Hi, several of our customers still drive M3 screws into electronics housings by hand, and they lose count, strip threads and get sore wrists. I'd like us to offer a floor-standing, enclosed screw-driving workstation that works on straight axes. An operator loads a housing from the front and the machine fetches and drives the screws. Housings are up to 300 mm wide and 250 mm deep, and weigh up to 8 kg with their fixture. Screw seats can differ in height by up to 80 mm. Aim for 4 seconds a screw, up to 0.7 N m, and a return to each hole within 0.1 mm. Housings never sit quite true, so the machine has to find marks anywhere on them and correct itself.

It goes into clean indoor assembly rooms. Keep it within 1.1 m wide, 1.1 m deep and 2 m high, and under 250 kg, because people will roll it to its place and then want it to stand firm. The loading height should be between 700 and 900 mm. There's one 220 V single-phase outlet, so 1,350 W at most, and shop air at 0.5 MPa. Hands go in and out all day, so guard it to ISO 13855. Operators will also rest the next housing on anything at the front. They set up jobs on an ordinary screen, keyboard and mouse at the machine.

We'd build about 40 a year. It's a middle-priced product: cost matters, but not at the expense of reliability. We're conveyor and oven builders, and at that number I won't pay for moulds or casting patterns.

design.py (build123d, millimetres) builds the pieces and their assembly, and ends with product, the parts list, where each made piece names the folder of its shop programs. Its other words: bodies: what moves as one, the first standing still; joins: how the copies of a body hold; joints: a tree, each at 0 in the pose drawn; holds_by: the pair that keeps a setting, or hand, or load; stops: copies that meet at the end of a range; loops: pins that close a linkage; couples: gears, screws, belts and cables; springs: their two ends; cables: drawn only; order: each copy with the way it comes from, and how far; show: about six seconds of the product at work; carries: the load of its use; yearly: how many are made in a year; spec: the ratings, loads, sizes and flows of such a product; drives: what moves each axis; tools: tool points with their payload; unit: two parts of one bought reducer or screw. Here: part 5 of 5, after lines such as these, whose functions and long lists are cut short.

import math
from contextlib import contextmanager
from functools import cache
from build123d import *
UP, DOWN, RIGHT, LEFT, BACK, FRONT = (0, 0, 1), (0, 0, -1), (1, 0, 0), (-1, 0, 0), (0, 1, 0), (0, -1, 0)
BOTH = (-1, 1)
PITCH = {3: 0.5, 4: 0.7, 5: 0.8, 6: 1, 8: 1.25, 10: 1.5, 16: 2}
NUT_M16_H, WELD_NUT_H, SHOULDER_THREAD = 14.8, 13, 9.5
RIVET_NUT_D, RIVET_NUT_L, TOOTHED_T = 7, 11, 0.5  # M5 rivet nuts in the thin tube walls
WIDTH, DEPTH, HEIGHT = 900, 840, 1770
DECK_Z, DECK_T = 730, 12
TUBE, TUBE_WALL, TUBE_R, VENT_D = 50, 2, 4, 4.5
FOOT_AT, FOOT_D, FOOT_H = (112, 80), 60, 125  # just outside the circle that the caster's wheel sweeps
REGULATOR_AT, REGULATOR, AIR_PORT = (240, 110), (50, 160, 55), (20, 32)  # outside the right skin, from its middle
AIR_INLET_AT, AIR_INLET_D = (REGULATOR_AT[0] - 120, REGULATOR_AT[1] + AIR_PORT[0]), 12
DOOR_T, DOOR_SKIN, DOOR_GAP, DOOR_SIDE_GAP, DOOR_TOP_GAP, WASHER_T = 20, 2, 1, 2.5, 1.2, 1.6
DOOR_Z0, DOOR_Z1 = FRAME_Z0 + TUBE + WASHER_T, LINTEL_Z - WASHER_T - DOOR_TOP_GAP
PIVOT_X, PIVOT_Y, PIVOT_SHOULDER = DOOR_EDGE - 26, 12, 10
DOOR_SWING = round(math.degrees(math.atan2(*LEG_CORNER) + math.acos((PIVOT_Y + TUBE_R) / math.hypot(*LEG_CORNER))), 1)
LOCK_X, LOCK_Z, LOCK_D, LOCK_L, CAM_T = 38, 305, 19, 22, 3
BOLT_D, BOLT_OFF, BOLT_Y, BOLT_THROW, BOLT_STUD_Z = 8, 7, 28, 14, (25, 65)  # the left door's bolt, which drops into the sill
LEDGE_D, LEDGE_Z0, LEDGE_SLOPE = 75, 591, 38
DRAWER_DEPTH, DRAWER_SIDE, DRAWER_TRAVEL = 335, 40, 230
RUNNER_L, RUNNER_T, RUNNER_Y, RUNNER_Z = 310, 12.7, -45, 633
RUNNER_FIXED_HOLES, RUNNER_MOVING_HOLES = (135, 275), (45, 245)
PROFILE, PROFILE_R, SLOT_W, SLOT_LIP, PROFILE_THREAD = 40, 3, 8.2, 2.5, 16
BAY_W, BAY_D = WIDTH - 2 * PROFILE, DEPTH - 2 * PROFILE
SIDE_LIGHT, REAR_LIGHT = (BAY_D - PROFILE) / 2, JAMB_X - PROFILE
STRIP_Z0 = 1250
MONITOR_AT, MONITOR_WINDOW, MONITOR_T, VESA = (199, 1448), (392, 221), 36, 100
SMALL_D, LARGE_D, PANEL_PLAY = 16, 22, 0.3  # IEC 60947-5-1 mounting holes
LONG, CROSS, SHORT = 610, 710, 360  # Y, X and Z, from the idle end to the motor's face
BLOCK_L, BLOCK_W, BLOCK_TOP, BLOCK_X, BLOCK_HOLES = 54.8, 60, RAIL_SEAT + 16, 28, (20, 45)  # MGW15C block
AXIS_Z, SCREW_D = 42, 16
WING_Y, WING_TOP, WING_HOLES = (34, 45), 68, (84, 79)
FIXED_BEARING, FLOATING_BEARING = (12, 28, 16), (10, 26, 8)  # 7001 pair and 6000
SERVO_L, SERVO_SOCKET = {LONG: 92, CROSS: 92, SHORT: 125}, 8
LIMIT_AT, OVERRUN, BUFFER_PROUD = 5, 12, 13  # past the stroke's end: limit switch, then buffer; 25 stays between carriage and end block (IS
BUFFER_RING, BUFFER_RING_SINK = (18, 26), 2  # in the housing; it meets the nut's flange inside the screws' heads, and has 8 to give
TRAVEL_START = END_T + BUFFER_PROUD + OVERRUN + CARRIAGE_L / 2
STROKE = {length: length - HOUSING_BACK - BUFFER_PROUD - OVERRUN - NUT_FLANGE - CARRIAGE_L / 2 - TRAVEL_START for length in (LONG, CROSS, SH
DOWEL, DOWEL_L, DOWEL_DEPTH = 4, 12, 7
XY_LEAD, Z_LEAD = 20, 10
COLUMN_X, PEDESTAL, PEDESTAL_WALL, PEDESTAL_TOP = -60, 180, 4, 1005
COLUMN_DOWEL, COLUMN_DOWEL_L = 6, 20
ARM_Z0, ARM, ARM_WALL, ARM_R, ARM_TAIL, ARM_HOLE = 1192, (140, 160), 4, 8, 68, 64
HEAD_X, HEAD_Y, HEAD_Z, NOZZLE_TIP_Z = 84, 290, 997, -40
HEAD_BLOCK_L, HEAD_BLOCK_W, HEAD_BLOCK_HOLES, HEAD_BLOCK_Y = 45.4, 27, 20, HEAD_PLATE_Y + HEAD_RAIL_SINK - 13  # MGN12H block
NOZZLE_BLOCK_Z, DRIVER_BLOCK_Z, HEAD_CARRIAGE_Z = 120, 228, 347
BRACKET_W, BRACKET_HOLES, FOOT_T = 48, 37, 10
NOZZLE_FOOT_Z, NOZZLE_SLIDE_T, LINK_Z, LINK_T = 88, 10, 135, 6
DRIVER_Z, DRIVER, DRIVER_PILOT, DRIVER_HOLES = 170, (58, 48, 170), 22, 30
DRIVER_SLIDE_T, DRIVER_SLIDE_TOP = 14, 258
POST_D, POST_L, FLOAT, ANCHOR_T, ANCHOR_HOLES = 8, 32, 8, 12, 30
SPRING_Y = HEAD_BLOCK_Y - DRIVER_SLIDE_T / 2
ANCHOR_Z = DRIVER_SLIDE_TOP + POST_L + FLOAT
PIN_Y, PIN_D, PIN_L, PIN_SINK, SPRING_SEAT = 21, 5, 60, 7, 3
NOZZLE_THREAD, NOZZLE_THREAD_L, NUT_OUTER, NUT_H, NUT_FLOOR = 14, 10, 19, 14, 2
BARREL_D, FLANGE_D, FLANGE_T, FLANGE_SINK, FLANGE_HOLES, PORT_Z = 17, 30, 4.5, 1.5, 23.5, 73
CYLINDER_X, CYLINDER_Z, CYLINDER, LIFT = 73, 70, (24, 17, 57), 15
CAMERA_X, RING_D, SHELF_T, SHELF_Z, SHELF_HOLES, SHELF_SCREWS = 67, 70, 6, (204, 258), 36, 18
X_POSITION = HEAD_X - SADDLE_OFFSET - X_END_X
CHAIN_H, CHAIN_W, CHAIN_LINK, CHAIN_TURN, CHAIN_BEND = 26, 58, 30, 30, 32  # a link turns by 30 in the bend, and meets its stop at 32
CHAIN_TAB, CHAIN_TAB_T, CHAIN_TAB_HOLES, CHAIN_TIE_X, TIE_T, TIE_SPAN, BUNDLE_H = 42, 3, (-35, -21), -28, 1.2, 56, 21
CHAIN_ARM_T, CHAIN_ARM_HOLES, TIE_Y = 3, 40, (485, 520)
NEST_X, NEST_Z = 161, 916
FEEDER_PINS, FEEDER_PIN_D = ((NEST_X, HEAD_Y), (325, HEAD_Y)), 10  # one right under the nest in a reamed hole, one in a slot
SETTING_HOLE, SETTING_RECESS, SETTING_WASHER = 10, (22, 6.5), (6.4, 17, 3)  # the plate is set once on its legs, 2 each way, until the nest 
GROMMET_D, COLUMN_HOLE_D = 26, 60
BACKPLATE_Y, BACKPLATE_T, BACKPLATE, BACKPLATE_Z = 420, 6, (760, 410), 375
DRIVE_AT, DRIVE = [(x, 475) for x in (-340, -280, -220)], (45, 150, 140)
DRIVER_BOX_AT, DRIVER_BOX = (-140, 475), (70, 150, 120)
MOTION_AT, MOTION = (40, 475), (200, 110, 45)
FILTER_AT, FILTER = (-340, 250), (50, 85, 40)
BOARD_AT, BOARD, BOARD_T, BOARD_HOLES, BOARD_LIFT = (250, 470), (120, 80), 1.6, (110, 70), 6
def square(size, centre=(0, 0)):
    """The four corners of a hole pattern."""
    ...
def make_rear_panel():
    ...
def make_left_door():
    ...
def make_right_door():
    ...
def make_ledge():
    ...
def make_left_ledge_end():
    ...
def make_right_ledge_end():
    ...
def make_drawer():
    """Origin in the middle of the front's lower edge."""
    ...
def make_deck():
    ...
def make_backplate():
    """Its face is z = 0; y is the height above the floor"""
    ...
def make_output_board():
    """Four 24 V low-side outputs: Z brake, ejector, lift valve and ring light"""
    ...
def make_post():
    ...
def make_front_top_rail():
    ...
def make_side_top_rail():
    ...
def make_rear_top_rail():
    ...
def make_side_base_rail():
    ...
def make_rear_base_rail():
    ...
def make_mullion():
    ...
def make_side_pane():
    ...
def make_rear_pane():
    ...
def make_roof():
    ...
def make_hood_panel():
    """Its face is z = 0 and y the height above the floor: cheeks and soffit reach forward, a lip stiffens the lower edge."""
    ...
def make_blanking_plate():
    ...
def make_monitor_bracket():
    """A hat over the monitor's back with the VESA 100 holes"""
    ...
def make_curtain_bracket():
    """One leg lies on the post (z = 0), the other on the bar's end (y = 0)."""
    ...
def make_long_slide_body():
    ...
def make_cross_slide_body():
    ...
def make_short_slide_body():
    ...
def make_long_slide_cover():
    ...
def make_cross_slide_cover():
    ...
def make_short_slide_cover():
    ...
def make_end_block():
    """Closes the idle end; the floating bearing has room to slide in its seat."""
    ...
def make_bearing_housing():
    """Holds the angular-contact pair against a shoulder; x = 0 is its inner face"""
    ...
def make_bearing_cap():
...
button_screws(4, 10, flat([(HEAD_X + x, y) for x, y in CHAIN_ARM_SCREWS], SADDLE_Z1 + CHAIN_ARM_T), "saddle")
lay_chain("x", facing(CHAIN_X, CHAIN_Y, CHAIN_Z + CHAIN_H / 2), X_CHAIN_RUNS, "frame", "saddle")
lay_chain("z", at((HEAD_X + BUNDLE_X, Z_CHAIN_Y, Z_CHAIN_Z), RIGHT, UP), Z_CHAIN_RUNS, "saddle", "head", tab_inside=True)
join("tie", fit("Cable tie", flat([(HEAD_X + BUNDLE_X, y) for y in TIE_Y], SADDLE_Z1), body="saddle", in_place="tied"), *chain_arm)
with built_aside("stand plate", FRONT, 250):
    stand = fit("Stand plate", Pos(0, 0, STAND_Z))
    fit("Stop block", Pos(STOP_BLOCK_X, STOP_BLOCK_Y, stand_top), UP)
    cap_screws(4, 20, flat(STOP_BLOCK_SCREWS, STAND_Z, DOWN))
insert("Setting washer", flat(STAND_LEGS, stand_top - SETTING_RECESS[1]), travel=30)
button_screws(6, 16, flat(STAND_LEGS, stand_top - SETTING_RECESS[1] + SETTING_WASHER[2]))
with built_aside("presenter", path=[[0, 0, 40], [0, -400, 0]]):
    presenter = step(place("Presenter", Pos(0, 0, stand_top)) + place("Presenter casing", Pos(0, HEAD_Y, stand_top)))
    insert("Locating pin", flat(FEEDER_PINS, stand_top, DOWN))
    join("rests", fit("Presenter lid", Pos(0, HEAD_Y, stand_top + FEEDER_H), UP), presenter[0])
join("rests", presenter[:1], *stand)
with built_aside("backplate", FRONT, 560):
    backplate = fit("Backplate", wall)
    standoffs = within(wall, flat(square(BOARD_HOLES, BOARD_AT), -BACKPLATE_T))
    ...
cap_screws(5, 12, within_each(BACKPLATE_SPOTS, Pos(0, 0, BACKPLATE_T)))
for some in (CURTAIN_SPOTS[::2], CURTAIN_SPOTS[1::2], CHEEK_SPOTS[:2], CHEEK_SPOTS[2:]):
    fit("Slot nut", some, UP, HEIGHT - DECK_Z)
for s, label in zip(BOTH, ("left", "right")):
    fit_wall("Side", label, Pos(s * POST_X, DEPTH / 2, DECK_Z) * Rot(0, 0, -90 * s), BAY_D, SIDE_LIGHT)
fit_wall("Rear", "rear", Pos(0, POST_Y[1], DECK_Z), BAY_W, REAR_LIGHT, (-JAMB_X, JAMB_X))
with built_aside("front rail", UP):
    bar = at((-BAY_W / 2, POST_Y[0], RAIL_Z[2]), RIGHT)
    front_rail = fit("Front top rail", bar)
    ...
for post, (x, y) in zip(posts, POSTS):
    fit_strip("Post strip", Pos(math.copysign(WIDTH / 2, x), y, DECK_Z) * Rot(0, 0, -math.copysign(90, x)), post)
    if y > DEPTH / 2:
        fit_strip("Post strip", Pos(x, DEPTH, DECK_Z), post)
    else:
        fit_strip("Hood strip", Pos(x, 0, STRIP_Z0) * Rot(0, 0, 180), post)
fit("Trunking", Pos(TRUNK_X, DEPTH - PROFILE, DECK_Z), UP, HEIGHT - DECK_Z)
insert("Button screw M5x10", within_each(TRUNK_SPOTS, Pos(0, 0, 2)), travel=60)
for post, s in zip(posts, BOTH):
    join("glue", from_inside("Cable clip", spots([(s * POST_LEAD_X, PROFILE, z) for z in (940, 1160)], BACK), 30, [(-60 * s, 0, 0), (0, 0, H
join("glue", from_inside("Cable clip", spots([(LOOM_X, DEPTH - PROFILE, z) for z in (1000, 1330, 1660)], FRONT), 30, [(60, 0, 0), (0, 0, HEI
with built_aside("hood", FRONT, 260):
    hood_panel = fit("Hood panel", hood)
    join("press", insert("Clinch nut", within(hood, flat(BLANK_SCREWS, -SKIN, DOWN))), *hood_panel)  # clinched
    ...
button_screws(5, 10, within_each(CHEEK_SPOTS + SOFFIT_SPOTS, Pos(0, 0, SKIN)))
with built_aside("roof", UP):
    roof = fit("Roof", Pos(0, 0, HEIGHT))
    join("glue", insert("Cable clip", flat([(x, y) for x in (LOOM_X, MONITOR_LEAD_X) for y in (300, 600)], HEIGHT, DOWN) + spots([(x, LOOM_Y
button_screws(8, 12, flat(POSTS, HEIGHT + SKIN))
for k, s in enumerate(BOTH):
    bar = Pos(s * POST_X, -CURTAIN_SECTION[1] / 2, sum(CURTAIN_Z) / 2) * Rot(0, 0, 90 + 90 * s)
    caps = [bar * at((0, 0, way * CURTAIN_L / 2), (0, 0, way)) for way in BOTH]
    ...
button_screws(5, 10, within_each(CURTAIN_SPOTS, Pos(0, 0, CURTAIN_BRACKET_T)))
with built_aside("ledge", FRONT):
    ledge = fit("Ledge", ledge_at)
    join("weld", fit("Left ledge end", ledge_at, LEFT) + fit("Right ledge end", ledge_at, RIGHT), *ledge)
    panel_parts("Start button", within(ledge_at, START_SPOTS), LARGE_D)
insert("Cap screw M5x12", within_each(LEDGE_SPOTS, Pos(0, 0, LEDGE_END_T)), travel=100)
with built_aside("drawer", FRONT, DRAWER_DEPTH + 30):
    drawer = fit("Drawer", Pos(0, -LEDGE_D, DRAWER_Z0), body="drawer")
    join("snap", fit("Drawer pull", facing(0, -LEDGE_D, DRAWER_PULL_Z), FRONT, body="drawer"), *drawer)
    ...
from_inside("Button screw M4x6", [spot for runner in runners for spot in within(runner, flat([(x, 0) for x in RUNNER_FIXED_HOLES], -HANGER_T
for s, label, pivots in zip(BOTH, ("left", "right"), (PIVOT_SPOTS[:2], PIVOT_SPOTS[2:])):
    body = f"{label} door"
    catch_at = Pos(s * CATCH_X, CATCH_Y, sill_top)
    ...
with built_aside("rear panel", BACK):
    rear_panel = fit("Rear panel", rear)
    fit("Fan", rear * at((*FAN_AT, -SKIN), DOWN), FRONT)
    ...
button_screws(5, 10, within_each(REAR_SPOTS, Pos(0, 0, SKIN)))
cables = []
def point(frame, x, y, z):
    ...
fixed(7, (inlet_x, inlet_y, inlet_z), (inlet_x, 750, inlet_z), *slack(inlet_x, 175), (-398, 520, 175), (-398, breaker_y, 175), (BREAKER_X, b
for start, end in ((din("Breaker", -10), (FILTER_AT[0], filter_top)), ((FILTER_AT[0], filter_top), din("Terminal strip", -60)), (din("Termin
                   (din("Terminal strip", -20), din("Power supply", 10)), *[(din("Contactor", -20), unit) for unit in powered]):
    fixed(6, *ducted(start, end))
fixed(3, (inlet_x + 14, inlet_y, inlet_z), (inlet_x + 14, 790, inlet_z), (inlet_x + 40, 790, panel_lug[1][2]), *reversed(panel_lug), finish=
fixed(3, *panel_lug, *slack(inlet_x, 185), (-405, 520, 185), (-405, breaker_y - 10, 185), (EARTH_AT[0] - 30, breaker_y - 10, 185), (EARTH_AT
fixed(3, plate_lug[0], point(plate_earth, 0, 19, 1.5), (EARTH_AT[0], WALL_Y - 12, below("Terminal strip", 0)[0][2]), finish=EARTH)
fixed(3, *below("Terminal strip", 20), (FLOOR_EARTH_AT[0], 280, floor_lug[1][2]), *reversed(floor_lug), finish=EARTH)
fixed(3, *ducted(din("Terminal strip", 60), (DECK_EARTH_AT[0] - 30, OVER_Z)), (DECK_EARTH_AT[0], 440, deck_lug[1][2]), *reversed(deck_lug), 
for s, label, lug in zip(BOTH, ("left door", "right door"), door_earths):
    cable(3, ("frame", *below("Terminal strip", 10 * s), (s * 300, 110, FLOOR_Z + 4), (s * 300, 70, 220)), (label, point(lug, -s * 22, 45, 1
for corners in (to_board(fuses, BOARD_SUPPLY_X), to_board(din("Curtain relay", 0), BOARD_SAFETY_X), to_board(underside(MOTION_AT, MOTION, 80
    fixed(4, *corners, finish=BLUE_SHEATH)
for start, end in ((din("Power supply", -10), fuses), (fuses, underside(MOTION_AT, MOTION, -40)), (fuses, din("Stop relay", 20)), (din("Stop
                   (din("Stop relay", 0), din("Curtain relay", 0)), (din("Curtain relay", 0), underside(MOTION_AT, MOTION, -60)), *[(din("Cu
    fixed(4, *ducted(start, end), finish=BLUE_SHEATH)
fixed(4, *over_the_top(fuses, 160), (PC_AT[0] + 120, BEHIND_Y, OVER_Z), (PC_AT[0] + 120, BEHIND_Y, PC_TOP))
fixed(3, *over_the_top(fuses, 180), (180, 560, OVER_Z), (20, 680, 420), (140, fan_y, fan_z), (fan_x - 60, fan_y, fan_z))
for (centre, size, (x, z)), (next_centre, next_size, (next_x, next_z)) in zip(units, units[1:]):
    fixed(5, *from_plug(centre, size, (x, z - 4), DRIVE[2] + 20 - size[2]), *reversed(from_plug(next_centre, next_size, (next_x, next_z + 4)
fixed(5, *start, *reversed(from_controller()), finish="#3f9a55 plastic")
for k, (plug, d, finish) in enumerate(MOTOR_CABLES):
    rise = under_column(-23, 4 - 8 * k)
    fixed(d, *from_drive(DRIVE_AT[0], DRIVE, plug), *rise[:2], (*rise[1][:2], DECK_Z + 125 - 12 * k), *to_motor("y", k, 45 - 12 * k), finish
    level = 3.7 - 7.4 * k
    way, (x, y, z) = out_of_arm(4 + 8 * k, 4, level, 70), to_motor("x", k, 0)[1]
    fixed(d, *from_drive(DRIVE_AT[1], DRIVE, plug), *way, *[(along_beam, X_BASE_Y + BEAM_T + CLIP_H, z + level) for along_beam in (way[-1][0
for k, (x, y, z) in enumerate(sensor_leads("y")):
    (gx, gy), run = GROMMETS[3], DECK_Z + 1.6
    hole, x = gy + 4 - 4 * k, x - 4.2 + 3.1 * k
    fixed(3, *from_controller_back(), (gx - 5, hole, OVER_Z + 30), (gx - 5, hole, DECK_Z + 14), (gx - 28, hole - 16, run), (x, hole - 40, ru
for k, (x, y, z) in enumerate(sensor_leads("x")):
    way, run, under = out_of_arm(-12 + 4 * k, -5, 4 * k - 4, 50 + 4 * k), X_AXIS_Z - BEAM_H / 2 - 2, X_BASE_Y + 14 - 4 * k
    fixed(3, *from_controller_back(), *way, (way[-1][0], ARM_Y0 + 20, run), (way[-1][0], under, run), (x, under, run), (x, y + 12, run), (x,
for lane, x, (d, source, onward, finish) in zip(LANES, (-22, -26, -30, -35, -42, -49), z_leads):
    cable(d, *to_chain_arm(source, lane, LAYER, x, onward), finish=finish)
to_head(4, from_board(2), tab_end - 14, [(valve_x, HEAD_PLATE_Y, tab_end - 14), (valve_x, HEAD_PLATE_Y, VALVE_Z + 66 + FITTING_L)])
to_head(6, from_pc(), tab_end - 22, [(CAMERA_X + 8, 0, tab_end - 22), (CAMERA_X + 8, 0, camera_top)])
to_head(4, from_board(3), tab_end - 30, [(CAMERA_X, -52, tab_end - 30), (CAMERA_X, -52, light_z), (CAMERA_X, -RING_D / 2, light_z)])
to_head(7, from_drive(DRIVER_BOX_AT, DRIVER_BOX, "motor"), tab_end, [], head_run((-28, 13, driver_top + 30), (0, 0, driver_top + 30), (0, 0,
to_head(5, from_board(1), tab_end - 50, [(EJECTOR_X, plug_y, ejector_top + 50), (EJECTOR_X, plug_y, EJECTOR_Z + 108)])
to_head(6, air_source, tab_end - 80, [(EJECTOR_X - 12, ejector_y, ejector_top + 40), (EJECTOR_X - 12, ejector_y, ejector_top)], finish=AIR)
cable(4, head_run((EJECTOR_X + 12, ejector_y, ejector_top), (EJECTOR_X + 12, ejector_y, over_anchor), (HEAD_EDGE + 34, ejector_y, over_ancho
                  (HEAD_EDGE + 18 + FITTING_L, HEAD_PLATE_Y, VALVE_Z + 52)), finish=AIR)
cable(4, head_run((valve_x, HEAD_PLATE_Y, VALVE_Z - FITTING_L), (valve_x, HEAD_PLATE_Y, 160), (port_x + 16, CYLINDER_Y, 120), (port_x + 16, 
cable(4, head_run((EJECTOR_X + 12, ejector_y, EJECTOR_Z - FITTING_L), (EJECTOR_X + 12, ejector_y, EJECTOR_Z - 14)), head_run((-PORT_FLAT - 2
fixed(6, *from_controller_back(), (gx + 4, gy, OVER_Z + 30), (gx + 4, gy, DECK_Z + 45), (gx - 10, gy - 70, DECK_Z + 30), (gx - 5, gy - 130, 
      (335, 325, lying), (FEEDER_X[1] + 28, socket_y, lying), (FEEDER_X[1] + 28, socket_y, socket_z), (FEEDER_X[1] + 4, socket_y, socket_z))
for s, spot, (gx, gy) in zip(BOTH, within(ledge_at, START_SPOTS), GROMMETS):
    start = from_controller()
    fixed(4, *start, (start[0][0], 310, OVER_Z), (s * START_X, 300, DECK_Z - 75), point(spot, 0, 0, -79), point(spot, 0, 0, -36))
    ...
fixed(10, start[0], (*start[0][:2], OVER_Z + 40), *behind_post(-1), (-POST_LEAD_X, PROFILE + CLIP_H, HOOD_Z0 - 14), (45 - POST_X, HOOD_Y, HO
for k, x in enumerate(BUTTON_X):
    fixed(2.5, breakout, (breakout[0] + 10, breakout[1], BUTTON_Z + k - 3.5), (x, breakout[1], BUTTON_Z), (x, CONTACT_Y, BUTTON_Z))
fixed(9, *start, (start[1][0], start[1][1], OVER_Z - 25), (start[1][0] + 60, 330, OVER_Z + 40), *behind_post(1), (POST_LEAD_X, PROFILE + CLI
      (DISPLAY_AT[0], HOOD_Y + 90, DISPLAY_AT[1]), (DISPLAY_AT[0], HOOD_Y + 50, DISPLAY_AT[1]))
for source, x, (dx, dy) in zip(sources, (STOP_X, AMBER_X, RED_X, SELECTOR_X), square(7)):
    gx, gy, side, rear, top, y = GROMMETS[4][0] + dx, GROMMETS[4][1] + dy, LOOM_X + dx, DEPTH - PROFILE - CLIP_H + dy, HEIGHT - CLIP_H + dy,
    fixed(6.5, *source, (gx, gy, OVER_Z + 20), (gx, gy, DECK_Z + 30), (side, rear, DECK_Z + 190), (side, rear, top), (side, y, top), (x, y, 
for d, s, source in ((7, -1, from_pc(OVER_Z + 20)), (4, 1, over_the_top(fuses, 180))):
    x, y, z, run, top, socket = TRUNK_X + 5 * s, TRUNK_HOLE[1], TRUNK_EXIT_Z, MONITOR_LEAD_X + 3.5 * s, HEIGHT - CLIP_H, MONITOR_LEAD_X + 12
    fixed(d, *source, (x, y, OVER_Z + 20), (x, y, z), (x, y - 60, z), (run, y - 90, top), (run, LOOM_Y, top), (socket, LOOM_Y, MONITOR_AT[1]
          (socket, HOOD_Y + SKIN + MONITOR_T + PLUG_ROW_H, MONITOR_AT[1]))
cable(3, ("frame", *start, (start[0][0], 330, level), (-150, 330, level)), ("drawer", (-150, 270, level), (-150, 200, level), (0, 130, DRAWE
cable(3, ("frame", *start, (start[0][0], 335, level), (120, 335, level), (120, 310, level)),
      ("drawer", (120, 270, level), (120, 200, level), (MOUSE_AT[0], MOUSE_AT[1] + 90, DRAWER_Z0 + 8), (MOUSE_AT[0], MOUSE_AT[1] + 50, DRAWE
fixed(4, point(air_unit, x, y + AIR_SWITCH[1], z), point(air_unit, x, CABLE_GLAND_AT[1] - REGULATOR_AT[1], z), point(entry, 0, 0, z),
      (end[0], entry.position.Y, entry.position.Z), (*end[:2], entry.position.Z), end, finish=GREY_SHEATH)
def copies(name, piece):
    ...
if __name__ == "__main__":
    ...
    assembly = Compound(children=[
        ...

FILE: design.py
        *copies("Toothed washer", make_ring(4.3, 8, TOOTHED_T)),  # Toothed washer
        *copies("Earth lug", make_earth_lug()),  # Earth lug
        *copies("Nut M4", make_nut(4, 7, 3.2)),  # Nut M4
        *copies("Caster plate", make_caster_plate()),  # Caster plate
        *copies("Caster fork", make_caster_fork()),  # Caster fork
        *copies("Caster wheel", make_caster_wheel()),  # Caster wheel
        *copies("Levelling foot", make_levelling_foot()),  # Levelling foot
        *copies("Nut M16", make_nut(16, 24, NUT_M16_H)),  # Nut M16
        *copies("Deck", make_deck()),  # Deck
        *copies("Post", make_post()),  # Post
        *copies("Grommet", make_grommet(GROMMET_D, DECK_T, GROMMET_D + 12)),  # Grommet
        *copies("Column grommet", make_grommet(COLUMN_HOLE_D, DECK_T, COLUMN_HOLE_D + 6)),  # Column grommet
        *copies("Stand leg", make_stand_leg()),  # Stand leg
        *copies("Long slide body", make_long_slide_body()),  # Long slide body
        *copies("Long guide rail", make_wide_rail(LONG)),  # Long guide rail
        *copies("Guide block", make_wide_block()),  # Guide block
        *copies("Dowel 4x12", make_dowel(DOWEL, DOWEL_L)),  # Dowel 4x12
        *copies("Diamond pin 4x12", make_diamond_pin(DOWEL, DOWEL_L)),  # Diamond pin 4x12
        *copies("Long ball screw", make_ball_screw(LONG)),  # Long ball screw
        *copies("Long ball nut", make_ball_nut()),  # Long ball nut
        *copies("Carriage", make_carriage()),  # Carriage
        *copies("Bearing housing", make_bearing_housing()),  # Bearing housing
        *copies("Fixed bearing inner ring", make_inner_ring(FIXED_BEARING)),  # Fixed bearing inner ring
        *copies("Fixed bearing outer ring", make_outer_ring(FIXED_BEARING)),  # Fixed bearing outer ring
        *copies("Bearing cap", make_bearing_cap()),  # Bearing cap
        *copies("Locknut", make_locknut()),  # Locknut
        *copies("Floating bearing inner ring", make_inner_ring(FLOATING_BEARING)),  # Floating bearing inner ring
        *copies("Floating bearing outer ring", make_outer_ring(FLOATING_BEARING)),  # Floating bearing outer ring
        *copies("End block", make_end_block()),  # End block
        *copies("Buffer", make_buffer()),  # Buffer
        *copies("Buffer ring", make_ring(*BUFFER_RING, BUFFER_PROUD + BUFFER_RING_SINK)),  # Buffer ring
        *copies("Coupling", make_coupling()),  # Coupling
        *copies("Motor plate", make_motor_plate()),  # Motor plate
        *copies("Servo 400 W", make_servo(SERVO_L[LONG])),  # Servo 400 W
        *copies("Servo 400 W rotor", make_servo_rotor()),  # Servo 400 W rotor
        *copies("Long slide cover", make_long_slide_cover()),  # Long slide cover
        *copies("Proximity switch", make_sensor()),  # Proximity switch
        *copies("Sensor flag", make_sensor_flag()),  # Sensor flag
        *copies("Dowel 6x20", make_dowel(COLUMN_DOWEL, COLUMN_DOWEL_L)),  # Dowel 6x20
        *copies("Diamond pin 6x20", make_diamond_pin(COLUMN_DOWEL, COLUMN_DOWEL_L)),  # Diamond pin 6x20
        *copies("Pedestal foot", make_pedestal_foot()),  # Pedestal foot
        *copies("Pedestal shell", make_pedestal_shell()),  # Pedestal shell
        *copies("Pedestal back", make_pedestal_back()),  # Pedestal back
        *copies("Pedestal top", make_pedestal_top()),  # Pedestal top
        *copies("Hand hole cover", make_hand_hole_cover()),  # Hand hole cover
        *copies("Neck flange", make_neck_flange()),  # Neck flange
        *copies("Neck", make_neck()),  # Neck
        *copies("Column arm", make_column_arm()),  # Column arm
        *copies("Arm cap", make_arm_cap()),  # Arm cap
        *copies("Arm flange", make_arm_flange()),  # Arm flange
        *copies("Cross slide body", make_cross_slide_body()),  # Cross slide body
        *copies("Cross guide rail", make_wide_rail(CROSS)),  # Cross guide rail
        *copies("Cross ball screw", make_ball_screw(CROSS)),  # Cross ball screw
        *copies("Cross slide cover", make_cross_slide_cover()),  # Cross slide cover
        *copies("Beam", make_beam()),  # Beam
        *copies("Short slide body", make_short_slide_body()),  # Short slide body
        *copies("Short guide rail", make_wide_rail(SHORT)),  # Short guide rail
        *copies("Short ball screw", make_ball_screw(SHORT)),  # Short ball screw
        *copies("Short ball nut", make_ball_nut()),  # Short ball nut
        *copies("Braked servo 200 W", make_servo(SERVO_L[SHORT])),  # Braked servo 200 W
        *copies("Braked servo 200 W rotor", make_servo_rotor()),  # Braked servo 200 W rotor
        *copies("Short slide cover", make_short_slide_cover()),  # Short slide cover
        *copies("Saddle", make_saddle()),  # Saddle
        *copies("Arm grommet", make_grommet(ARM_HOLE, ARM_WALL, ARM_HOLE + 6)),  # Arm grommet
        *copies("Arm wall grommet", make_grommet(GROMMET_D, ARM_WALL, GROMMET_D + 6)),  # Arm wall grommet
        *copies("Chain tray", make_chain_tray()),  # Chain tray
        *copies("Chain arm", make_chain_arm()),  # Chain arm
        *copies("Chain fixed end", make_chain_end(outer=False)),  # Chain fixed end
        *copies("Chain moving end", make_chain_end(outer=True)),  # Chain moving end
        *copies("Chain link", make_chain_link()),  # Chain link
        *copies("Stop nut M4", make_stop_nut()),  # Stop nut M4
        *copies("Bracket tie", make_cable_tie(BUNDLE_H - TIE_T)),  # Bracket tie
        *copies("Cable tie", make_cable_tie(CHAIN_ARM_T + BUNDLE_H)),  # Cable tie
        *copies("Head plate", make_head_plate()),  # Head plate
        *copies("Head rail", make_head_rail()),  # Head rail
        *copies("Head block", make_head_block()),  # Head block
        *copies("Driver slide", make_driver_slide()),  # Driver slide
        *copies("Driver foot", make_driver_foot()),  # Driver foot
        *copies("Spring post", make_spring_post()),  # Spring post
        *copies("Float spring", make_float_spring()),  # Float spring
        *copies("Spring anchor", make_spring_anchor()),  # Spring anchor
        *copies("Float bolt", make_shoulder_screw(FLOAT + ANCHOR_T)),  # Float bolt
        *copies("Screwdriver", make_driver()),  # Screwdriver
        *copies("Screwdriver chuck", make_driver_chuck()),  # Screwdriver chuck
        *copies("Bit", make_bit()),  # Bit
        *copies("Nozzle slide", make_nozzle_slide()),  # Nozzle slide
        *copies("Lift link", make_lift_link()),  # Lift link
        *copies("Nozzle foot", make_nozzle_foot()),  # Nozzle foot
        *copies("Guide pin", make_dowel(PIN_D, PIN_L)),  # Guide pin
        *copies("Nozzle spring", make_nozzle_spring()),  # Nozzle spring
        *copies("Bit seal", make_bit_seal()),  # Bit seal
        *copies("Nozzle body", make_nozzle_body()),  # Nozzle body
        *copies("Vacuum fitting", make_vacuum_fitting()),  # Vacuum fitting
        *copies("Nozzle", make_nozzle()),  # Nozzle
        *copies("Nozzle nut", make_nozzle_nut()),  # Nozzle nut
        *copies("Lift cylinder", make_cylinder()),  # Lift cylinder
        *copies("Lift cylinder rod", make_cylinder_rod()),  # Lift cylinder rod
        *copies("Camera shelf", make_camera_shelf()),  # Camera shelf
        *copies("Ring light", make_ring_light()),  # Ring light
        *copies("Camera", make_camera()),  # Camera
        *copies("Ejector", make_ejector()),  # Ejector
        *copies("Ejector plug", make_ejector_plug()),  # Ejector plug
        *copies("Ejector filter", make_ejector_filter()),  # Ejector filter
        *copies("Lift valve", make_lift_valve()),  # Lift valve
        *copies("Stand plate", make_stand_plate()),  # Stand plate
        *copies("Stop block", make_stop_block()),  # Stop block
        *copies("Presenter", make_feeder()),  # Presenter
        *copies("Presenter casing", make_feeder_casing()),  # Presenter casing
        *copies("Presenter lid", make_feeder_lid()),  # Presenter lid
        *copies("Locating pin", make_locating_pin()),  # Locating pin
        *copies("Setting washer", make_ring(*SETTING_WASHER)),  # Setting washer
        *copies("Backplate", make_backplate()),  # Backplate
        *copies("Standoff", make_ring(3, 4.2, BOARD_LIFT + BACKPLATE_T)),  # Standoff

        *copies("Servo drive", make_eared_unit(DRIVE, DRIVE_PLUGS.values(), 12, [-1])),  # Servo drive
        *copies("Screwdriver controller", make_eared_unit(DRIVER_BOX, DRIVE_PLUGS.values(), 6, [-1])),  # Screwdriver controller
        *copies("Motion controller", make_eared_unit(MOTION, [MOTION_BUS], rows=BOTH)),  # Motion controller
        *copies("Mains filter", make_eared_unit(FILTER)),  # Mains filter
        *copies("Air unit", make_regulator()),  # Air unit
        *copies("Wiring duct", make_duct()),  # Wiring duct
        *copies("DIN rail", make_din_rail()),  # DIN rail
        *copies("Breaker", make_din_unit("Breaker")),  # Breaker
        *copies("Contactor", make_din_unit("Contactor")),  # Contactor
        *copies("Stop relay", make_din_unit("Stop relay")),  # Stop relay
        *copies("Curtain relay", make_din_unit("Curtain relay")),  # Curtain relay
        *copies("Terminal strip", make_din_unit("Terminal strip")),  # Terminal strip
        *copies("Fuse terminals", make_din_unit("Fuse terminals")),  # Fuse terminals
        *copies("Power supply", make_din_unit("Power supply")),  # Power supply
        *copies("Output board", make_output_board()),  # Output board
        *copies("Box PC", make_pc()),  # Box PC
        *copies("Slot nut", make_slot_nut()),  # Slot nut
        *copies("Side base rail", make_side_base_rail()),  # Side base rail
        *copies("Mullion", make_mullion()),  # Mullion
        *copies("Side pane", make_side_pane()),  # Side pane
        *copies("Side pane gasket", make_pane_gasket(SIDE_LIGHT)),  # Side pane gasket
        *copies("Side top rail", make_side_top_rail()),  # Side top rail
        *copies("Side strip", make_slot_strip(BAY_D)),  # Side strip
        *copies("Rear base rail", make_rear_base_rail()),  # Rear base rail
        *copies("Rear pane", make_rear_pane()),  # Rear pane
        *copies("Rear pane gasket", make_pane_gasket(REAR_LIGHT)),  # Rear pane gasket
        *copies("Rear top rail", make_rear_top_rail()),  # Rear top rail
        *copies("Cross strip", make_slot_strip(BAY_W)),  # Cross strip
        *copies("Front top rail", make_front_top_rail()),  # Front top rail
        *copies("Post strip", make_slot_strip(HEIGHT - DECK_Z)),  # Post strip
        *copies("Hood strip", make_slot_strip(HEIGHT - STRIP_Z0)),  # Hood strip
        *copies("Trunking", make_trunking()),  # Trunking
        *copies("Cable clip", make_cable_clip()),  # Cable clip
        *copies("Hood panel", make_hood_panel()),  # Hood panel
        *copies("Clinch nut", make_clinch_nut()),  # Clinch nut
        *copies("Clinch stud", make_stud()),  # Clinch stud
        *copies("Blanking plate", make_blanking_plate()),  # Blanking plate
        *copies("Monitor", make_monitor()),  # Monitor
        *copies("Monitor screen", make_screen()),  # Monitor screen
        *copies("Monitor bracket", make_monitor_bracket()),  # Monitor bracket
        *copies("Green button", make_push_button(SMALL_D)),  # Green button
        *copies("Panel nut M16", make_nut(SMALL_D, 20, 4)),  # Panel nut M16
        *copies("Red button", make_push_button(SMALL_D)),  # Red button
        *copies("Stop button", make_stop_button()),  # Stop button
        *copies("Panel nut M22", make_nut(LARGE_D, 27, 5)),  # Panel nut M22
        *copies("Amber lamp", make_lamp()),  # Amber lamp
        *copies("Red lamp", make_lamp()),  # Red lamp
        *copies("Selector", make_selector()),  # Selector
        *copies("Torque display", make_display()),  # Torque display
        *copies("Torque display face", make_display_face()),  # Torque display face
        *copies("Roof", make_roof()),  # Roof
        *copies("Curtain bar", make_curtain_bar()),  # Curtain bar
        *copies("Curtain cap", make_curtain_cap()),  # Curtain cap
        *copies("Curtain bracket", make_curtain_bracket()),  # Curtain bracket
        *copies("Ledge", make_ledge()),  # Ledge
        *copies("Left ledge end", make_left_ledge_end()),  # Left ledge end
        *copies("Right ledge end", make_right_ledge_end()),  # Right ledge end
        *copies("Start button", make_push_button(LARGE_D)),  # Start button
        *copies("Drawer", make_drawer()),  # Drawer
        *copies("Drawer pull", make_drawer_pull()),  # Drawer pull
        *copies("Runner", make_runner()),  # Runner
        *copies("Runner bar", make_runner_bar()),  # Runner bar
        *copies("Keyboard", make_keyboard()),  # Keyboard
        *copies("Mouse", make_mouse()),  # Mouse
        *copies("Door catch", make_door_catch()),  # Door catch
        *copies("Nylon washer", make_ring(6.4, 12, WASHER_T)),  # Nylon washer
        *copies("Left door", make_left_door()),  # Left door
        *copies("Door pull", make_door_pull()),  # Door pull
        *copies("Bolt case", make_bolt_case()),  # Bolt case
        *copies("Door bolt", make_door_bolt()),  # Door bolt
        *copies("Pivot screw", make_shoulder_screw(PIVOT_SHOULDER)),  # Pivot screw
        *copies("Right door", make_right_door()),  # Right door
        *copies("Lock barrel", make_lock_barrel()),  # Lock barrel
        *copies("Lock plug", make_lock_plug()),  # Lock plug
        *copies("Lock nut", make_nut(LOCK_D, 22, 4)),  # Lock nut
        *copies("Lock cam", make_lock_cam()),  # Lock cam
        *copies("Rear panel", make_rear_panel()),  # Rear panel
        *copies("Fan", make_fan()),  # Fan
        *copies("Mains inlet", make_mains_inlet()),  # Mains inlet
        *copies("Air inlet", make_gland()),  # Air inlet
        *copies("Cable gland", make_gland()),  # Cable gland
        *copies("Gland nut", make_nut(AIR_INLET_D, 18, 6)),  # Gland nut
        *copies("Countersunk screw M3x8", make_countersunk_screw(3, 8)),  # Countersunk screw M3x8
        *copies("Button screw M3x6", make_button_screw(3, 6)),  # Button screw M3x6
        *copies("Button screw M3x8", make_button_screw(3, 8)),  # Button screw M3x8
        *copies("Button screw M3x16", make_button_screw(3, 16)),  # Button screw M3x16
        *copies("Button screw M4x4", make_button_screw(4, 4)),  # Button screw M4x4
        *copies("Button screw M4x6", make_button_screw(4, 6)),  # Button screw M4x6
        *copies("Button screw M4x8", make_button_screw(4, 8)),  # Button screw M4x8
        *copies("Button screw M4x10", make_button_screw(4, 10)),  # Button screw M4x10
        *copies("Button screw M4x12", make_button_screw(4, 12)),  # Button screw M4x12
        *copies("Button screw M4x16", make_button_screw(4, 16)),  # Button screw M4x16
        *copies("Button screw M4x30", make_button_screw(4, 30)),  # Button screw M4x30
        *copies("Button screw M5x10", make_button_screw(5, 10)),  # Button screw M5x10
        *copies("Button screw M5x12", make_button_screw(5, 12)),  # Button screw M5x12
        *copies("Button screw M6x16", make_button_screw(6, 16)),  # Button screw M6x16
        *copies("Button screw M8x12", make_button_screw(8, 12)),  # Button screw M8x12
        *copies("Button screw M8x16", make_button_screw(8, 16)),  # Button screw M8x16
        *copies("Cap screw M3x8", make_cap_screw(3, 8)),  # Cap screw M3x8
        *copies("Cap screw M3x10", make_cap_screw(3, 10)),  # Cap screw M3x10
        *copies("Cap screw M3x12", make_cap_screw(3, 12)),  # Cap screw M3x12
        *copies("Cap screw M3x20", make_cap_screw(3, 20)),  # Cap screw M3x20
        *copies("Cap screw M3x25", make_cap_screw(3, 25)),  # Cap screw M3x25
        *copies("Cap screw M4x10", make_cap_screw(4, 10)),  # Cap screw M4x10
        *copies("Cap screw M4x12", make_cap_screw(4, 12)),  # Cap screw M4x12
        *copies("Cap screw M4x16", make_cap_screw(4, 16)),  # Cap screw M4x16
        *copies("Cap screw M4x20", make_cap_screw(4, 20)),  # Cap screw M4x20
        *copies("Cap screw M4x30", make_cap_screw(4, 30)),  # Cap screw M4x30
        *copies("Cap screw M4x35", make_cap_screw(4, 35)),  # Cap screw M4x35
        *copies("Cap screw M5x12", make_cap_screw(5, 12)),  # Cap screw M5x12
        *copies("Cap screw M5x16", make_cap_screw(5, 16)),  # Cap screw M5x16
        *copies("Cap screw M5x20", make_cap_screw(5, 20)),  # Cap screw M5x20
        *copies("Cap screw M5x40", make_cap_screw(5, 40)),  # Cap screw M5x40
        *copies("Cap screw M6x10", make_cap_screw(6, 10)),  # Cap screw M6x10
        *copies("Cap screw M6x25", make_cap_screw(6, 25)),  # Cap screw M6x25
        *copies("Cap screw M8x12", make_cap_screw(8, 12)),  # Cap screw M8x12
        *copies("Cap screw M8x20", make_cap_screw(8, 20)),  # Cap screw M8x20
        *copies("Cap screw M8x25", make_cap_screw(8, 25)),  # Cap screw M8x25
        *copies("Cap screw M8x30", make_cap_screw(8, 30)),  # Cap screw M8x30
        *copies("Cap screw M10x25", make_cap_screw(10, 25)),  # Cap screw M10x25
    ])

# ---------------------------------------------------------------- the product

S235, DC01, ALU, EXTRUDED, STAINLESS = "mild steel S235", "steel DC01", "aluminium 6061-T6", "aluminium 6063-T6", "stainless steel 303"
PAINT, COLUMN_PAINT, ANODISED, BLACK, GREY = "#b9beb2 paint", "#c6cfca paint", "aluminium", "black plastic", "#9a9fa3 plastic"


def made(material, finish, *names, **more):
    return {name: {"folder": name.lower().replace(" ", "_"), "material": material, "finish": finish, **more} for name in names}


def bought(what, finish, grams, *threads, material=None):
    return {"bought": what, "finish": finish, "grams": grams, **({"threads": [t for some in threads for t in some]} if threads else {}), **({"material": material} if material else {})}


def female(d, points, z0, z1, pitch=None):
    return [{"male": False, "d": d, "pitch": pitch or PITCH[d], "from": [x, y, z0], "to": [x, y, z1]} for x, y in points]


def male(d, z0, z1, pitch=None):
    return [{"male": True, "d": d, "pitch": pitch or PITCH[d], "from": [0, 0, z0], "to": [0, 0, z1]}]


def control(what, finish, d, grams=30):
    return bought(what, finish, grams, male(d, 0, -14, 1))


CENTRE = [(0, 0)]
XY_SCREW, Z_SCREW = f"ball screw 16 x {XY_LEAD}, C7, with nut to DIN 69051 form B and machined ends", f"ball screw 16 x {Z_LEAD}, C7, with nut to DIN 69051 form B and machined ends"
XY_SERVO, Z_SERVO = "AC servo motor 220 V 400 W 1.27 N m, 60 mm, 17 bit encoder", "AC servo motor 220 V 200 W 0.64 N m, 60 mm, 17 bit encoder, 24 V spring brake"
SCREWDRIVER, AIR_CYLINDER = "servo screwdriver 48 V 100 W, 0.03 to 0.88 N m, with encoder and planetary gear", f"air cylinder 12 x {LIFT}, rod side vented"
EJECTOR_UNIT, PRESENTER = "vacuum ejector with 24 V 1 W valve, filter and pressure switch", "screw presenter M3, 24 V 12 W, with screw-ready sensor"
CURTAIN, MONITOR, DISPLAY = "safety light curtain 24 V 3 W, 14 mm resolution, 400 mm", "monitor 17.3 inch 24 V 18 W, VESA 100", "torque display 24 V 3 W"
CASTER, RUNNER, LOCK = "swivel caster 75 mm, polyurethane tread, 150 kg", "ball keyboard slide 35 x 310 with hold-in and hold-out detents of 15 N", "cam lock 19 mm, quarter turn"
CHAIN = "drag chain 21 x 50, R55, with end brackets"
BOLT = "barrel bolt 8 x 75 with friction spring"

pieces = {
    **made(S235, PAINT, "Leg", "Cross tube", "Sill", "Side tube", "Deck bearer", "Cross bearer", "Lintel", "Upright", "Corner pad", "Runner hanger"),
    **made(DC01, PAINT, "Floor", "Side skin", "Air side skin", "Rear panel", "Left door", "Right door", "Ledge", "Left ledge end", "Right ledge end", "Drawer", "Roof", "Hood panel", "Blanking plate"),
    **made(DC01, COLUMN_PAINT, "Hand hole cover"),
    **made(S235, COLUMN_PAINT, "Pedestal foot", "Pedestal shell", "Pedestal back", "Pedestal top", "Neck flange", "Neck", "Column arm", "Arm cap", "Arm flange"),
    **made("galvanised steel DX51D", "zinc steel", "Monitor bracket", "Curtain bracket", "Sensor flag", "Chain arm", "Chain tray"),
    **made("aluminium 5052-H32", "aluminium", "Backplate"),
    **made(S235, "blackened steel", "Bearing cap"),
    **made(EXTRUDED, ANODISED, "Post", "Front top rail", "Side top rail", "Rear top rail", "Side base rail", "Rear base rail", "Mullion", "Long slide body", "Cross slide body", "Short slide body",
           "Long slide cover", "Cross slide cover", "Short slide cover"),
    **made(ALU, ANODISED, "Deck", "End block", "Bearing housing", "Motor plate", "Carriage", "Beam", "Saddle", "Head plate", "Driver slide", "Driver foot", "Spring anchor",
           "Nozzle slide", "Nozzle foot", "Lift link", "Camera shelf", "Stand plate", "Stand leg", "Stop block"),
    **made("acrylic", "#cfab74 plastic", "Side pane", "Rear pane"),
    **made(STAINLESS, "stainless steel", "Spring post", "Nozzle body", "Nozzle"),
    **made("free-cutting steel 11SMnPb30", "blackened steel", "Nozzle nut"),
    **made("stainless steel 304", "stainless steel", "Float spring", "Nozzle spring"),
    **made("PTFE", "white plastic", "Bit seal"),
    **made("FR4", "green plastic", "Output board"),
    **{name: {"bought": name.replace("Cap screw", "ISO4762").replace("Button screw", "ISO7380")} for name in places if name.startswith(("Cap screw", "Button screw"))},
    "Countersunk screw M3x8": {"bought": "ISO10642 M3x8"},
    "Nut M4": {"bought": "ISO4032 M4"},
    "Stop nut M4": {"bought": "ISO10511 M4"},
    "Nut M16": {"bought": "ISO4032 M16"},
    "Dowel 4x12": {"bought": "ISO2338 4x12"},
    "Dowel 6x20": {"bought": "ISO2338 6x20"},
    "Guide pin": {"bought": f"ISO2338 {PIN_D}x{PIN_L}"},
    "Nylon washer": {"bought": "NYLON M6"},
    "Clinch nut": {"bought": "CLINCH M4"},
    "Clinch stud": {"bought": "STUD M4x10", "finish": PAINT},
    "Standoff": {"bought": "STANDOFF M3x12"},
    "Air inlet": {"bought": "GLAND M12"},
    "Cable gland": {"bought": "GLAND M12"},
    "Gland nut": {"bought": "ISO4035 M12x1.5"},
    "Weld nut M16": bought("weld nut M16, DIN 929", PAINT, 28, female(16, CENTRE, 0, WELD_NUT_H), material=S235),
    "Diamond pin 4x12": bought("diamond dowel pin 4 m6 x 12, hardened and ground", "steel", 1),
    "Diamond pin 6x20": bought("diamond dowel pin 6 m6 x 20, hardened and ground", "steel", 4),
    "Locating pin": bought("locating pin 10 with an M5 stud", "steel", 6, male(5, 0, -7)),
    "Floating bearing inner ring": {"bought": "BEARING 6000"},
    "Floating bearing outer ring": {"bought": "BEARING 6000"},
    "Fixed bearing inner ring": bought("angular contact ball bearing 7001, matched pair", "steel", 14),
    "Fixed bearing outer ring": bought("angular contact ball bearing 7001, matched pair", "steel", 30),
    "Float bolt": bought("shoulder screw 6 x 20, M5", "blackened steel", 8, male(5, 0, -SHOULDER_THREAD)),
    "Pivot screw": bought("shoulder screw 6 x 10, M5", "stainless steel", 6, male(5, 0, -SHOULDER_THREAD)),
    "Slot nut": bought("slot nut M5 for 8 mm slot", "zinc steel", 10, female(5, CENTRE, -0.5, -SLOT_LIP - 5)),
    "Long guide rail": bought("linear guide rail MGW15, 506 mm", "steel", 1450),
    "Cross guide rail": bought("linear guide rail MGW15, 606 mm", "steel", 1735),
    "Short guide rail": bought("linear guide rail MGW15, 256 mm", "steel", 730),
    "Guide block": bought("linear guide block MGW15C with wipers", "steel", 143, female(4, square(BLOCK_HOLES), 16, 11.8)),
    "Head rail": bought("linear guide rail MGN12, 200 mm", "steel", 130),
    "Head block": bought("linear guide block MGN12H with wipers", "steel", 54, female(3, square(HEAD_BLOCK_HOLES), 13, 9.5)),
    **{f"{size} ball screw": bought(what, "steel", grams, male(12, fixed_journal(length)[1], fixed_journal(length)[1] + 15, 1))
       for size, what, length, grams in (("Long", XY_SCREW, LONG, 815), ("Cross", XY_SCREW, CROSS, 965), ("Short", Z_SCREW, SHORT, 440))},
    "Long ball nut": bought(XY_SCREW, "steel", 200),
    "Short ball nut": bought(Z_SCREW, "steel", 200),
    "Locknut": bought("bearing locknut M12 x 1", "blackened steel", 12, female(12, CENTRE, 0, 13, 1)),
    "Coupling": bought("double disc coupling 32 x 40 with clamp hubs, 10 and 14 mm, 4 N m, for 0.2 mm of offset", "aluminium", 75),
    "Servo 400 W": bought(XY_SERVO, "black paint", 820),
    "Servo 400 W rotor": bought(XY_SERVO, "steel", 320),
    "Braked servo 200 W": bought(Z_SERVO, "black paint", 1050),
    "Braked servo 200 W rotor": bought(Z_SERVO, "steel", 280),
    **{name: bought(CHAIN, BLACK, 17, material="PA6") for name in ("Chain link", "Chain fixed end", "Chain moving end")},
    "Buffer": bought("urethane buffer 14 x 16, 90 Shore A", "black rubber", 3, material="rubber"),
    "Buffer ring": bought("urethane buffer ring 18 x 26 x 15, 90 Shore A", "black rubber", 5, material="rubber"),
    "Proximity switch": bought("inductive proximity switch 24 V 0.3 W, 4 mm range", BLACK, 15),
    "Screwdriver": bought(SCREWDRIVER, "#14508c plastic", 640, female(4, square(DRIVER_HOLES), 0, 9)),
    "Screwdriver chuck": bought(SCREWDRIVER, "steel", 50),
    "Bit": bought("screwdriver bit PH1, 4 x 205", "steel", 16),
    "Lift cylinder": bought(AIR_CYLINDER, "aluminium", 60),
    "Lift cylinder rod": bought(AIR_CYLINDER, "stainless steel", 13, female(3, CENTRE, ROD_L, ROD_L - 8)),
    "Vacuum fitting": bought("push-in fitting M5, 4 mm tube", "nickel", 4, male(5, 0, -3.5)),
    "Ejector": bought(EJECTOR_UNIT, "#c9d2cf plastic", 150),
    "Ejector plug": bought(EJECTOR_UNIT, BLACK, 12),
    "Ejector filter": bought(EJECTOR_UNIT, BLACK, 6),
    "Lift valve": bought("solenoid valve 3/2, 24 V 1 W", BLACK, 50),
    "Camera": bought("GigE camera with 16 mm lens, 3 W, power over Ethernet", "black paint", 170, female(3, square(SHELF_HOLES), 0, 6)),
    "Ring light": bought("ring light 70 mm, white LEDs, 24 V 4 W", "black paint", 80, female(3, square(SHELF_HOLES), 0, -6)),
    "Presenter": bought(PRESENTER, "stainless steel", 2600, female(5, FEEDER_PINS, 0, 9)),
    "Presenter casing": bought(PRESENTER, "black paint", 200),
    "Presenter lid": bought(PRESENTER, "#8d918f plastic", 35),
    "Caster plate": bought(CASTER, "zinc steel", 130),
    "Caster fork": bought(CASTER, "zinc steel", 170),
    "Caster wheel": bought(CASTER, "black rubber", 130),
    "Levelling foot": bought("levelling foot M16, 60 mm", "#6b5638 paint", 370, male(16, 28, FOOT_H)),
    "Door pull": bought("flush pull 55 x 95, snap-in", "#62665f plastic", 20, material="ABS"),
    "Drawer pull": bought("flush pull 90 x 28, snap-in", "#4a4d49 plastic", 10, material="ABS"),
    "Door catch": bought("magnetic door catch, 40 N", GREY, 20),
    "Bolt case": bought(BOLT, "zinc steel", 55),
    "Door bolt": bought(BOLT, "zinc steel", 35),
    "Lock barrel": bought(LOCK, "chrome", 25, male(LOCK_D, 0, 2 - LOCK_L, 1)),
    "Lock plug": bought(LOCK, "blackened steel", 18, female(4, CENTRE, -LOCK_L - 1.8, 6.2 - LOCK_L)),
    "Lock nut": bought("lock nut M19 x 1", "zinc steel", 4, female(LOCK_D, CENTRE, 0, 4, 1)),
    "Lock cam": bought("cam 50 x 3 for cam lock", "zinc steel", 24),
    "Runner": bought(RUNNER, "zinc steel", 190, female(4, [(x, 0) for x in RUNNER_FIXED_HOLES], 0, 4)),
    "Runner bar": bought(RUNNER, "zinc steel", 120, female(4, [(x, 0) for x in RUNNER_MOVING_HOLES], RUNNER_T, 9.1)),
    "Keyboard": bought("USB keyboard without number pad, 290 mm, 5 V 0.3 W", BLACK, 380),
    "Mouse": bought("USB mouse 5 V 0.3 W", BLACK, 85),
    "Rivet nut": bought("rivet nut M5, knurled, countersunk", "zinc steel", 2, female(5, CENTRE, 0, -RIVET_NUT_L)),
    "Toothed washer": bought("toothed lock washer M4, DIN 6798 A", "zinc steel", 0.2),
    "Setting washer": bought("thick washer M6, DIN 7349", "zinc steel", 5),
    **{name: bought("cable tie 4.8 x 200", BLACK, 1, material="PA6") for name in ("Cable tie", "Bracket tie")},
    "Cable clip": bought("self-adhesive cable clip, 15 mm", BLACK, 2, material="PA6"),
    "Column grommet": bought("open grommet for a 60 mm hole", "black rubber", 12, material="rubber"),
    "Arm grommet": bought("open grommet for a 64 mm hole", "black rubber", 6, material="rubber"),
    "Grommet": bought("open grommet for a 26 mm hole", "black rubber", 5, material="rubber"),
    "Arm wall grommet": bought("open grommet for a 26 mm hole in a 4 mm wall", "black rubber", 3, material="rubber"),
    **{name: bought("slot cover strip for 8 mm slot", "#2a64a8 plastic", grams, material="PVC") for name, grams in (("Side strip", 20), ("Cross strip", 22), ("Post strip", 28), ("Hood strip", 14))},
    **{name: bought("glazing gasket, 5 mm pane in 8 mm slot", "black rubber", 85, material="rubber EPDM") for name in ("Side pane gasket", "Rear pane gasket")},
    "Trunking": bought("cable trunking 45 x 40", "#a3adb5 plastic", 450, material="PVC"),
    "Curtain bar": bought(CURTAIN, "#b8860b paint", 420),
    "Curtain cap": bought(CURTAIN, BLACK, 12, female(3, [(-8, 0), (8, 0)], 0, -7)),
    "Monitor": bought(MONITOR, BLACK, 1700, female(4, square(VESA), -MONITOR_T, 9 - MONITOR_T)),
    "Monitor screen": bought(MONITOR, "#0b4aa6 plastic", 400),
    "Green button": control("push button 16 mm, 24 V 3 A", "#2f6b48 plastic", SMALL_D, 15),
    "Red button": control("push button 16 mm, 24 V 3 A", "#7a2226 plastic", SMALL_D, 15),
    "Start button": control("lit push button 22 mm, 24 V 3 A", "#62e8b0 plastic", LARGE_D),
    "Stop button": control("emergency stop button 22 mm, two break contacts, 24 V 3 A", "#8f0f18 plastic", LARGE_D, 55),
    "Amber lamp": control("pilot lamp 22 mm, LED, 24 V 0.5 W", "#f2c230 plastic", LARGE_D, 20),
    "Red lamp": control("pilot lamp with buzzer 22 mm, LED, 24 V 0.5 W", "#f08a70 plastic", LARGE_D, 20),
    "Selector": control("selector switch 22 mm, 24 V 3 A", BLACK, LARGE_D),
    **{f"Panel nut M{d}": bought(f"panel nut M{d} x 1", BLACK, 3, female(d, CENTRE, 0, h, 1)) for d, h in ((SMALL_D, 4), (LARGE_D, 5))},
    "Torque display": bought(DISPLAY, BLACK, 180, material="ABS"),
    "Torque display face": bought(DISPLAY, "#8a8d9c plastic", 30),
    "Servo drive": bought("AC servo drive 220 V 400 W, 2.8 A, 10 A peak, EtherCAT, with quick-stop input, braking resistor, dynamic brake and safe torque off", "#3c4046 plastic", 850),
    "Screwdriver controller": bought("screwdriver controller 220 V 150 W, 48 V 8 A peak out, with quick-stop input and safe torque off", "#14508c plastic", 1100),
    "Motion controller": bought("EtherCAT motion controller 24 V 8 W, 32 inputs, 16 outputs", "#3c4046 plastic", 600),
    "Mains filter": bought("mains filter 250 V 10 A", "zinc steel", 250),
    "Breaker": bought("circuit breaker 230 V 10 A, two poles", "white plastic", 220, material="PA6"),
    "Contactor": bought("contactor 230 V 12 A, 24 V coil", "#5a5f66 plastic", 420, material="PA6"),
    **{name: bought("safety relay 24 V 2 W, two channels, with instant and delayed contacts", "#e0b414 plastic", 190, material="PA6") for name in ("Stop relay", "Curtain relay")},
    "Fuse terminals": bought("fuse terminals 5 x 20 for 24 V, five ways, T 1 A to T 4 A", GREY, 90, material="PA6"),
    "Terminal strip": bought("terminal strip 20 x 2.5 mm2, 24 A, with earth terminals", GREY, 180, material="PA6"),
    "Power supply": bought("power supply 230 V to 24 V 10 A, 240 W", "aluminium", 900),
    "Wiring duct": bought("slotted wiring duct 50 x 60", GREY, 300, material="PVC"),
    "DIN rail": bought("top-hat rail 35 x 7.5", "zinc steel", 165),
    "Earth lug": bought("ring terminal M4, earth", "brass", 2),
    "Box PC": bought("fanless industrial PC 24 V 45 W, with power over Ethernet", "#2b2e33 paint", 3200),
    "Air unit": bought("filter-regulator with shut-off valve, gauge and low-air switch, 0.5 MPa", "#d5d8da plastic", 450),
    "Fan": bought("fan 120 mm, 24 V 3 W", BLACK, 160),
    "Mains inlet": bought("IEC C14 inlet 250 V 10 A with switch and fuse", BLACK, 35, material="PA6"),
}

pieces["Spring post"]["threads"] = male(5, -POST_RELIEF, -POST_STUB) + female(5, CENTRE, POST_L, POST_L - POST_THREAD)
pieces["Driver slide"]["threads"] = [{"male": False, "d": 5, "pitch": PITCH[5], "from": [0, DRIVER_SLIDE_TOP, DRIVER_SLIDE_T / 2], "to": [0, DRIVER_SLIDE_TOP - 10, DRIVER_SLIDE_T / 2]}]
pieces["Nozzle body"]["threads"] = male(NOZZLE_THREAD, 0, NOZZLE_THREAD_L, 1)
pieces["Nozzle nut"]["threads"] = female(NOZZLE_THREAD, CENTRE, NUT_H, NUT_FLOOR + 2, 1)


def thrust(torque, lead):
    """What a motor's torque gives through a ball screw of 90 % efficiency, in newtons."""
    return int(0.9 * torque * 2 * math.pi / (lead / 1000))


def slide_joints(axis, way, travel):
    slide = slides[axis]
    centre = list((slide["carriage"] * Pos(0, 0, AXIS_Z)).position)
    return [{"name": axis, "type": "slide", "on": slide["fixed"], "moves": slide["moving"], "at": centre, "axis": way, "range": travel},
            {"name": f"{axis} screw", "type": "hinge", "on": slide["fixed"], "moves": f"{axis} screw", "at": centre, "axis": way}]


def chain_joints(axis):
    chain = chains[axis]
    return [{"name": f"{axis} chain {k + 1}", "type": "hinge", "on": f"{axis} link {k}" if k else chain["fixed"], "moves": f"{axis} link {k + 1}", "at": list(link.position), "axis": along(link),
             "range": [-bend, CHAIN_BEND - bend], "limp": True} for k, (link, bend) in enumerate(zip(chain["links"], chain["bends"]))]


def caster_joints(k, caster):
    return [{"name": f"swivel {k}", "type": "hinge", "on": "frame", "moves": f"caster {k}", "at": list(caster.position), "axis": UP},
            {"name": f"wheel {k}", "type": "hinge", "on": f"caster {k}", "moves": f"wheel {k}", "at": point(caster, *CASTER_AXLE), "axis": RIGHT}]


def on_head(x, y, z):
    return [HEAD_X + x, HEAD_Y + y, HEAD_Z + z]


X_LEFT = TRAVEL_START - X_POSITION
AXES = {"y": (XY_LEAD, 1.27, 800), "x": (XY_LEAD, 1.27, 800), "z": (Z_LEAD, 0.64, 400)}  # lead, rated torque, speed
PICK = {"x": NEST_X - HEAD_X, "z": NEST_Z + 3 - HEAD_Z - NOZZLE_TIP_Z}


def drive_screw(x, y, turns):
    return [({"x": PICK["x"], "y": y, "nozzle lift": 0}, 0.6), ({"z": PICK["z"]}, 0.3), ({"z": 0}, 0.3), ({"x": COLUMN_X + x - HEAD_X}, 0.6), ({"z": 10 - STROKE[SHORT]}, 0.4),
            ({"z": -STROKE[SHORT], "spindle": 360 * turns, "nozzle lift": LIFT - 5, "driver float": 4}, 0.5), ({"z": 0, "driver float": 0}, 0.3)]


def chain_move(axis, *shifts):
    """As a chain's moving end goes from one shift to the next, its bend rolls on by half as much; the links inside the bend find their own angle."""
    move = {}
    for k, bend in enumerate(chains[axis]["bends"]):
        starts = [chains[axis]["bends"].index(CHAIN_TURN) + shift / (2 * CHAIN_LINK) for shift in shifts]
        before, after = (max(0, min(1, k + 1 - start, start + 180 / CHAIN_TURN - k)) for start in starts)
        if min(before, after) < 1:
            move[f"{axis} chain {k + 1}"] = round(after * CHAIN_TURN - bend, 2)
    return move


def with_chains(moves):
    pose, show, pitch = dict.fromkeys(chains, 0), [], 2 * CHAIN_LINK
    for move, seconds in moves:
        start, done = {joint: pose.get(joint, 0) for joint in move}, 0
        rolling = [axis for axis in chains if move.get(axis, pose[axis]) != pose[axis]]
        cuts = [(k * pitch - start[axis]) / (move[axis] - start[axis]) for axis in rolling for k in range(-CROSS // pitch, CROSS // pitch)]
        for share in sorted({1, *[cut for cut in cuts if 0 < cut < 1]}):
            part = {joint: round(start[joint] + share * (end - start[joint]), 2) for joint, end in move.items()}
            for axis in rolling:
                part |= chain_move(axis, pose[axis], part[axis])
            show.append({"move": part, "seconds": round(seconds * (share - done), 3), "steady": True})
            pose, done = pose | part, share
    return show


product = {
    "name": "Enclosed Cartesian screw-driving workstation",
    "yearly": 40,
    "pieces": pieces,
    "bodies": bodies,
    "joins": joins,

    "joints": [
        *slide_joints("y", BACK, [-OVERRUN, STROKE[LONG] + OVERRUN]),  # each slide's range is from buffer to buffer
        *slide_joints("x", RIGHT, [X_LEFT - OVERRUN, X_LEFT + STROKE[CROSS] + OVERRUN]),
        *slide_joints("z", UP, [-STROKE[SHORT] - OVERRUN, OVERRUN]),
        {"name": "driver float", "type": "slide", "on": "head", "moves": "driver", "at": on_head(0, HEAD_BLOCK_Y, DRIVER_BLOCK_Z), "axis": UP, "range": [0, FLOAT]},
        {"name": "spindle", "type": "hinge", "on": "driver", "moves": "spindle", "at": on_head(0, 0, DRIVER_Z), "axis": DOWN},
        {"name": "nozzle lift", "type": "slide", "on": "head", "moves": "nozzle", "at": on_head(0, HEAD_BLOCK_Y, NOZZLE_BLOCK_Z), "axis": UP, "range": [0, LIFT]},
        *chain_joints("x"),
        *chain_joints("z"),
        *[joint for k, caster in enumerate(casters, 1) for joint in caster_joints(k, caster)],
        {"name": "left door", "type": "hinge", "on": "frame", "moves": "left door", "at": [-PIVOT_X, PIVOT_Y, DOOR_Z0], "axis": DOWN, "range": [0, DOOR_SWING]},
        {"name": "bolt", "type": "slide", "on": "left door", "moves": "bolt", "at": [-DOOR_GAP - DOOR_SKIN - BOLT_OFF, BOLT_Y, DOOR_Z0], "axis": DOWN, "range": [0, BOLT_THROW], "holds_by": ["Door bolt-1", "Bolt case-1"]},
        {"name": "right door", "type": "hinge", "on": "frame", "moves": "right door", "at": [PIVOT_X, PIVOT_Y, DOOR_Z0], "axis": UP, "range": [0, DOOR_SWING]},
        {"name": "lock", "type": "hinge", "on": "right door", "moves": "lock", "at": [LOCK_X, 0, LOCK_Z], "axis": BACK, "range": [0, 90], "holds_by": ["Lock plug-1", "Lock barrel-1"]},
        {"name": "drawer", "type": "slide", "on": "frame", "moves": "drawer", "at": [0, 0, RUNNER_Z], "axis": FRONT, "range": [0, DRAWER_TRAVEL], "holds_by": ["Runner bar-1", "Runner-1"]},
    ],
    "stops": [
        {"joint": "driver float", "at": 0, "between": float_bolt + anchor},
        {"joint": "driver float", "at": FLOAT, "between": spring_post + anchor},
        {"joint": "left door", "at": 0, "between": ["Left door-1", "Door catch-1"]},
        {"joint": "right door", "at": 0, "between": ["Right door-1", "Door catch-2"]},
        {"joint": "left door", "at": DOOR_SWING, "between": ["Left door-1", legs[0]]},
        {"joint": "right door", "at": DOOR_SWING, "between": ["Right door-1", legs[1]]},
        *[{"joint": "drawer", "at": end, "between": ["Runner bar-1", "Runner-1"]} for end in (0, DRAWER_TRAVEL)],
        *[{"joint": "bolt", "at": end, "between": ["Door bolt-1", "Bolt case-1"]} for end in (0, BOLT_THROW)],
        *[{"joint": "lock", "at": end, "between": ["Lock plug-1", "Lock barrel-1"]} for end in (0, 90)],
    ],
    "couples": [{"follows": f"{axis} screw", "drive": axis, "ratio": -360 / lead, "between": [slides[axis]["screw"], slides[axis]["nut"]], "unit": True} for axis, (lead, _, _) in AXES.items()],
    "springs": [
        {"copy": float_spring[0], "from": ["driver", on_head(0, SPRING_Y, DRIVER_SLIDE_TOP)], "to": ["head", on_head(0, SPRING_Y, ANCHOR_Z)]},
        {"copy": nozzle_spring[0], "from": ["nozzle", on_head(0, PIN_Y, NOZZLE_FOOT_Z + FOOT_T)], "to": ["driver", on_head(0, PIN_Y, DRIVER_Z - FOOT_T + SPRING_SEAT)]},
    ],
    "drives": [
        *[{"joint": axis, "by": slides[axis]["servo"], "rated": thrust(torque, lead), "peak": thrust(3 * torque, lead), "speed": speed, "brake": axis == "z"} for axis, (lead, torque, speed) in AXES.items()],
        {"joint": "spindle", "by": driver, "rated": 0.3, "peak": 0.88, "speed": 18000},
        {"joint": "nozzle lift", "by": cylinder, "rated": 55, "peak": 65, "speed": 100},  # air only lifts it, and the nozzle spring brings it down
    ],
    "tools": [{"on": "Nozzle-1", "at": on_head(0, 0, NOZZLE_TIP_Z), "payload_kg": 0.01}, {"on": "Carriage-1", "at": [COLUMN_X, TRAVEL_START, DECK_Z + WING_TOP], "payload_kg": 8}],
    "carries": [{"on": ["Carriage-1"], "newtons": 80}],
    "loops": [{"between": [f"{axis} link {len(chain['links'])}", chain["moving"]], "at": list(chain["end"].position), "axis": along(chain["end"])} for axis, chain in chains.items()],
    "cables": cables,
    "order": order,
    "show": with_chains([*drive_screw(-140, 70, 5), *drive_screw(120, 330, 10), ({"x": 0, "y": 0, "nozzle lift": 0}, 0.7)]),
    "spec": {
        "size": [WIDTH - TUBE_R + REGULATOR[2] + 16, DEPTH + LEDGE_D, HEIGHT],  # with the air unit
        "grams": 230000,
        "volts": 220,
        "watts": 1350,
        "flows": [{"of": "air", "bar": 0.7, "in": on_head(2, 0, NOZZLE_TIP_Z + 1), "out": on_head(-PORT_FLAT - 12, 0, PORT_Z), "bore": 1}],  # a vacuum, 0.7 bar below the room's air
    },
}
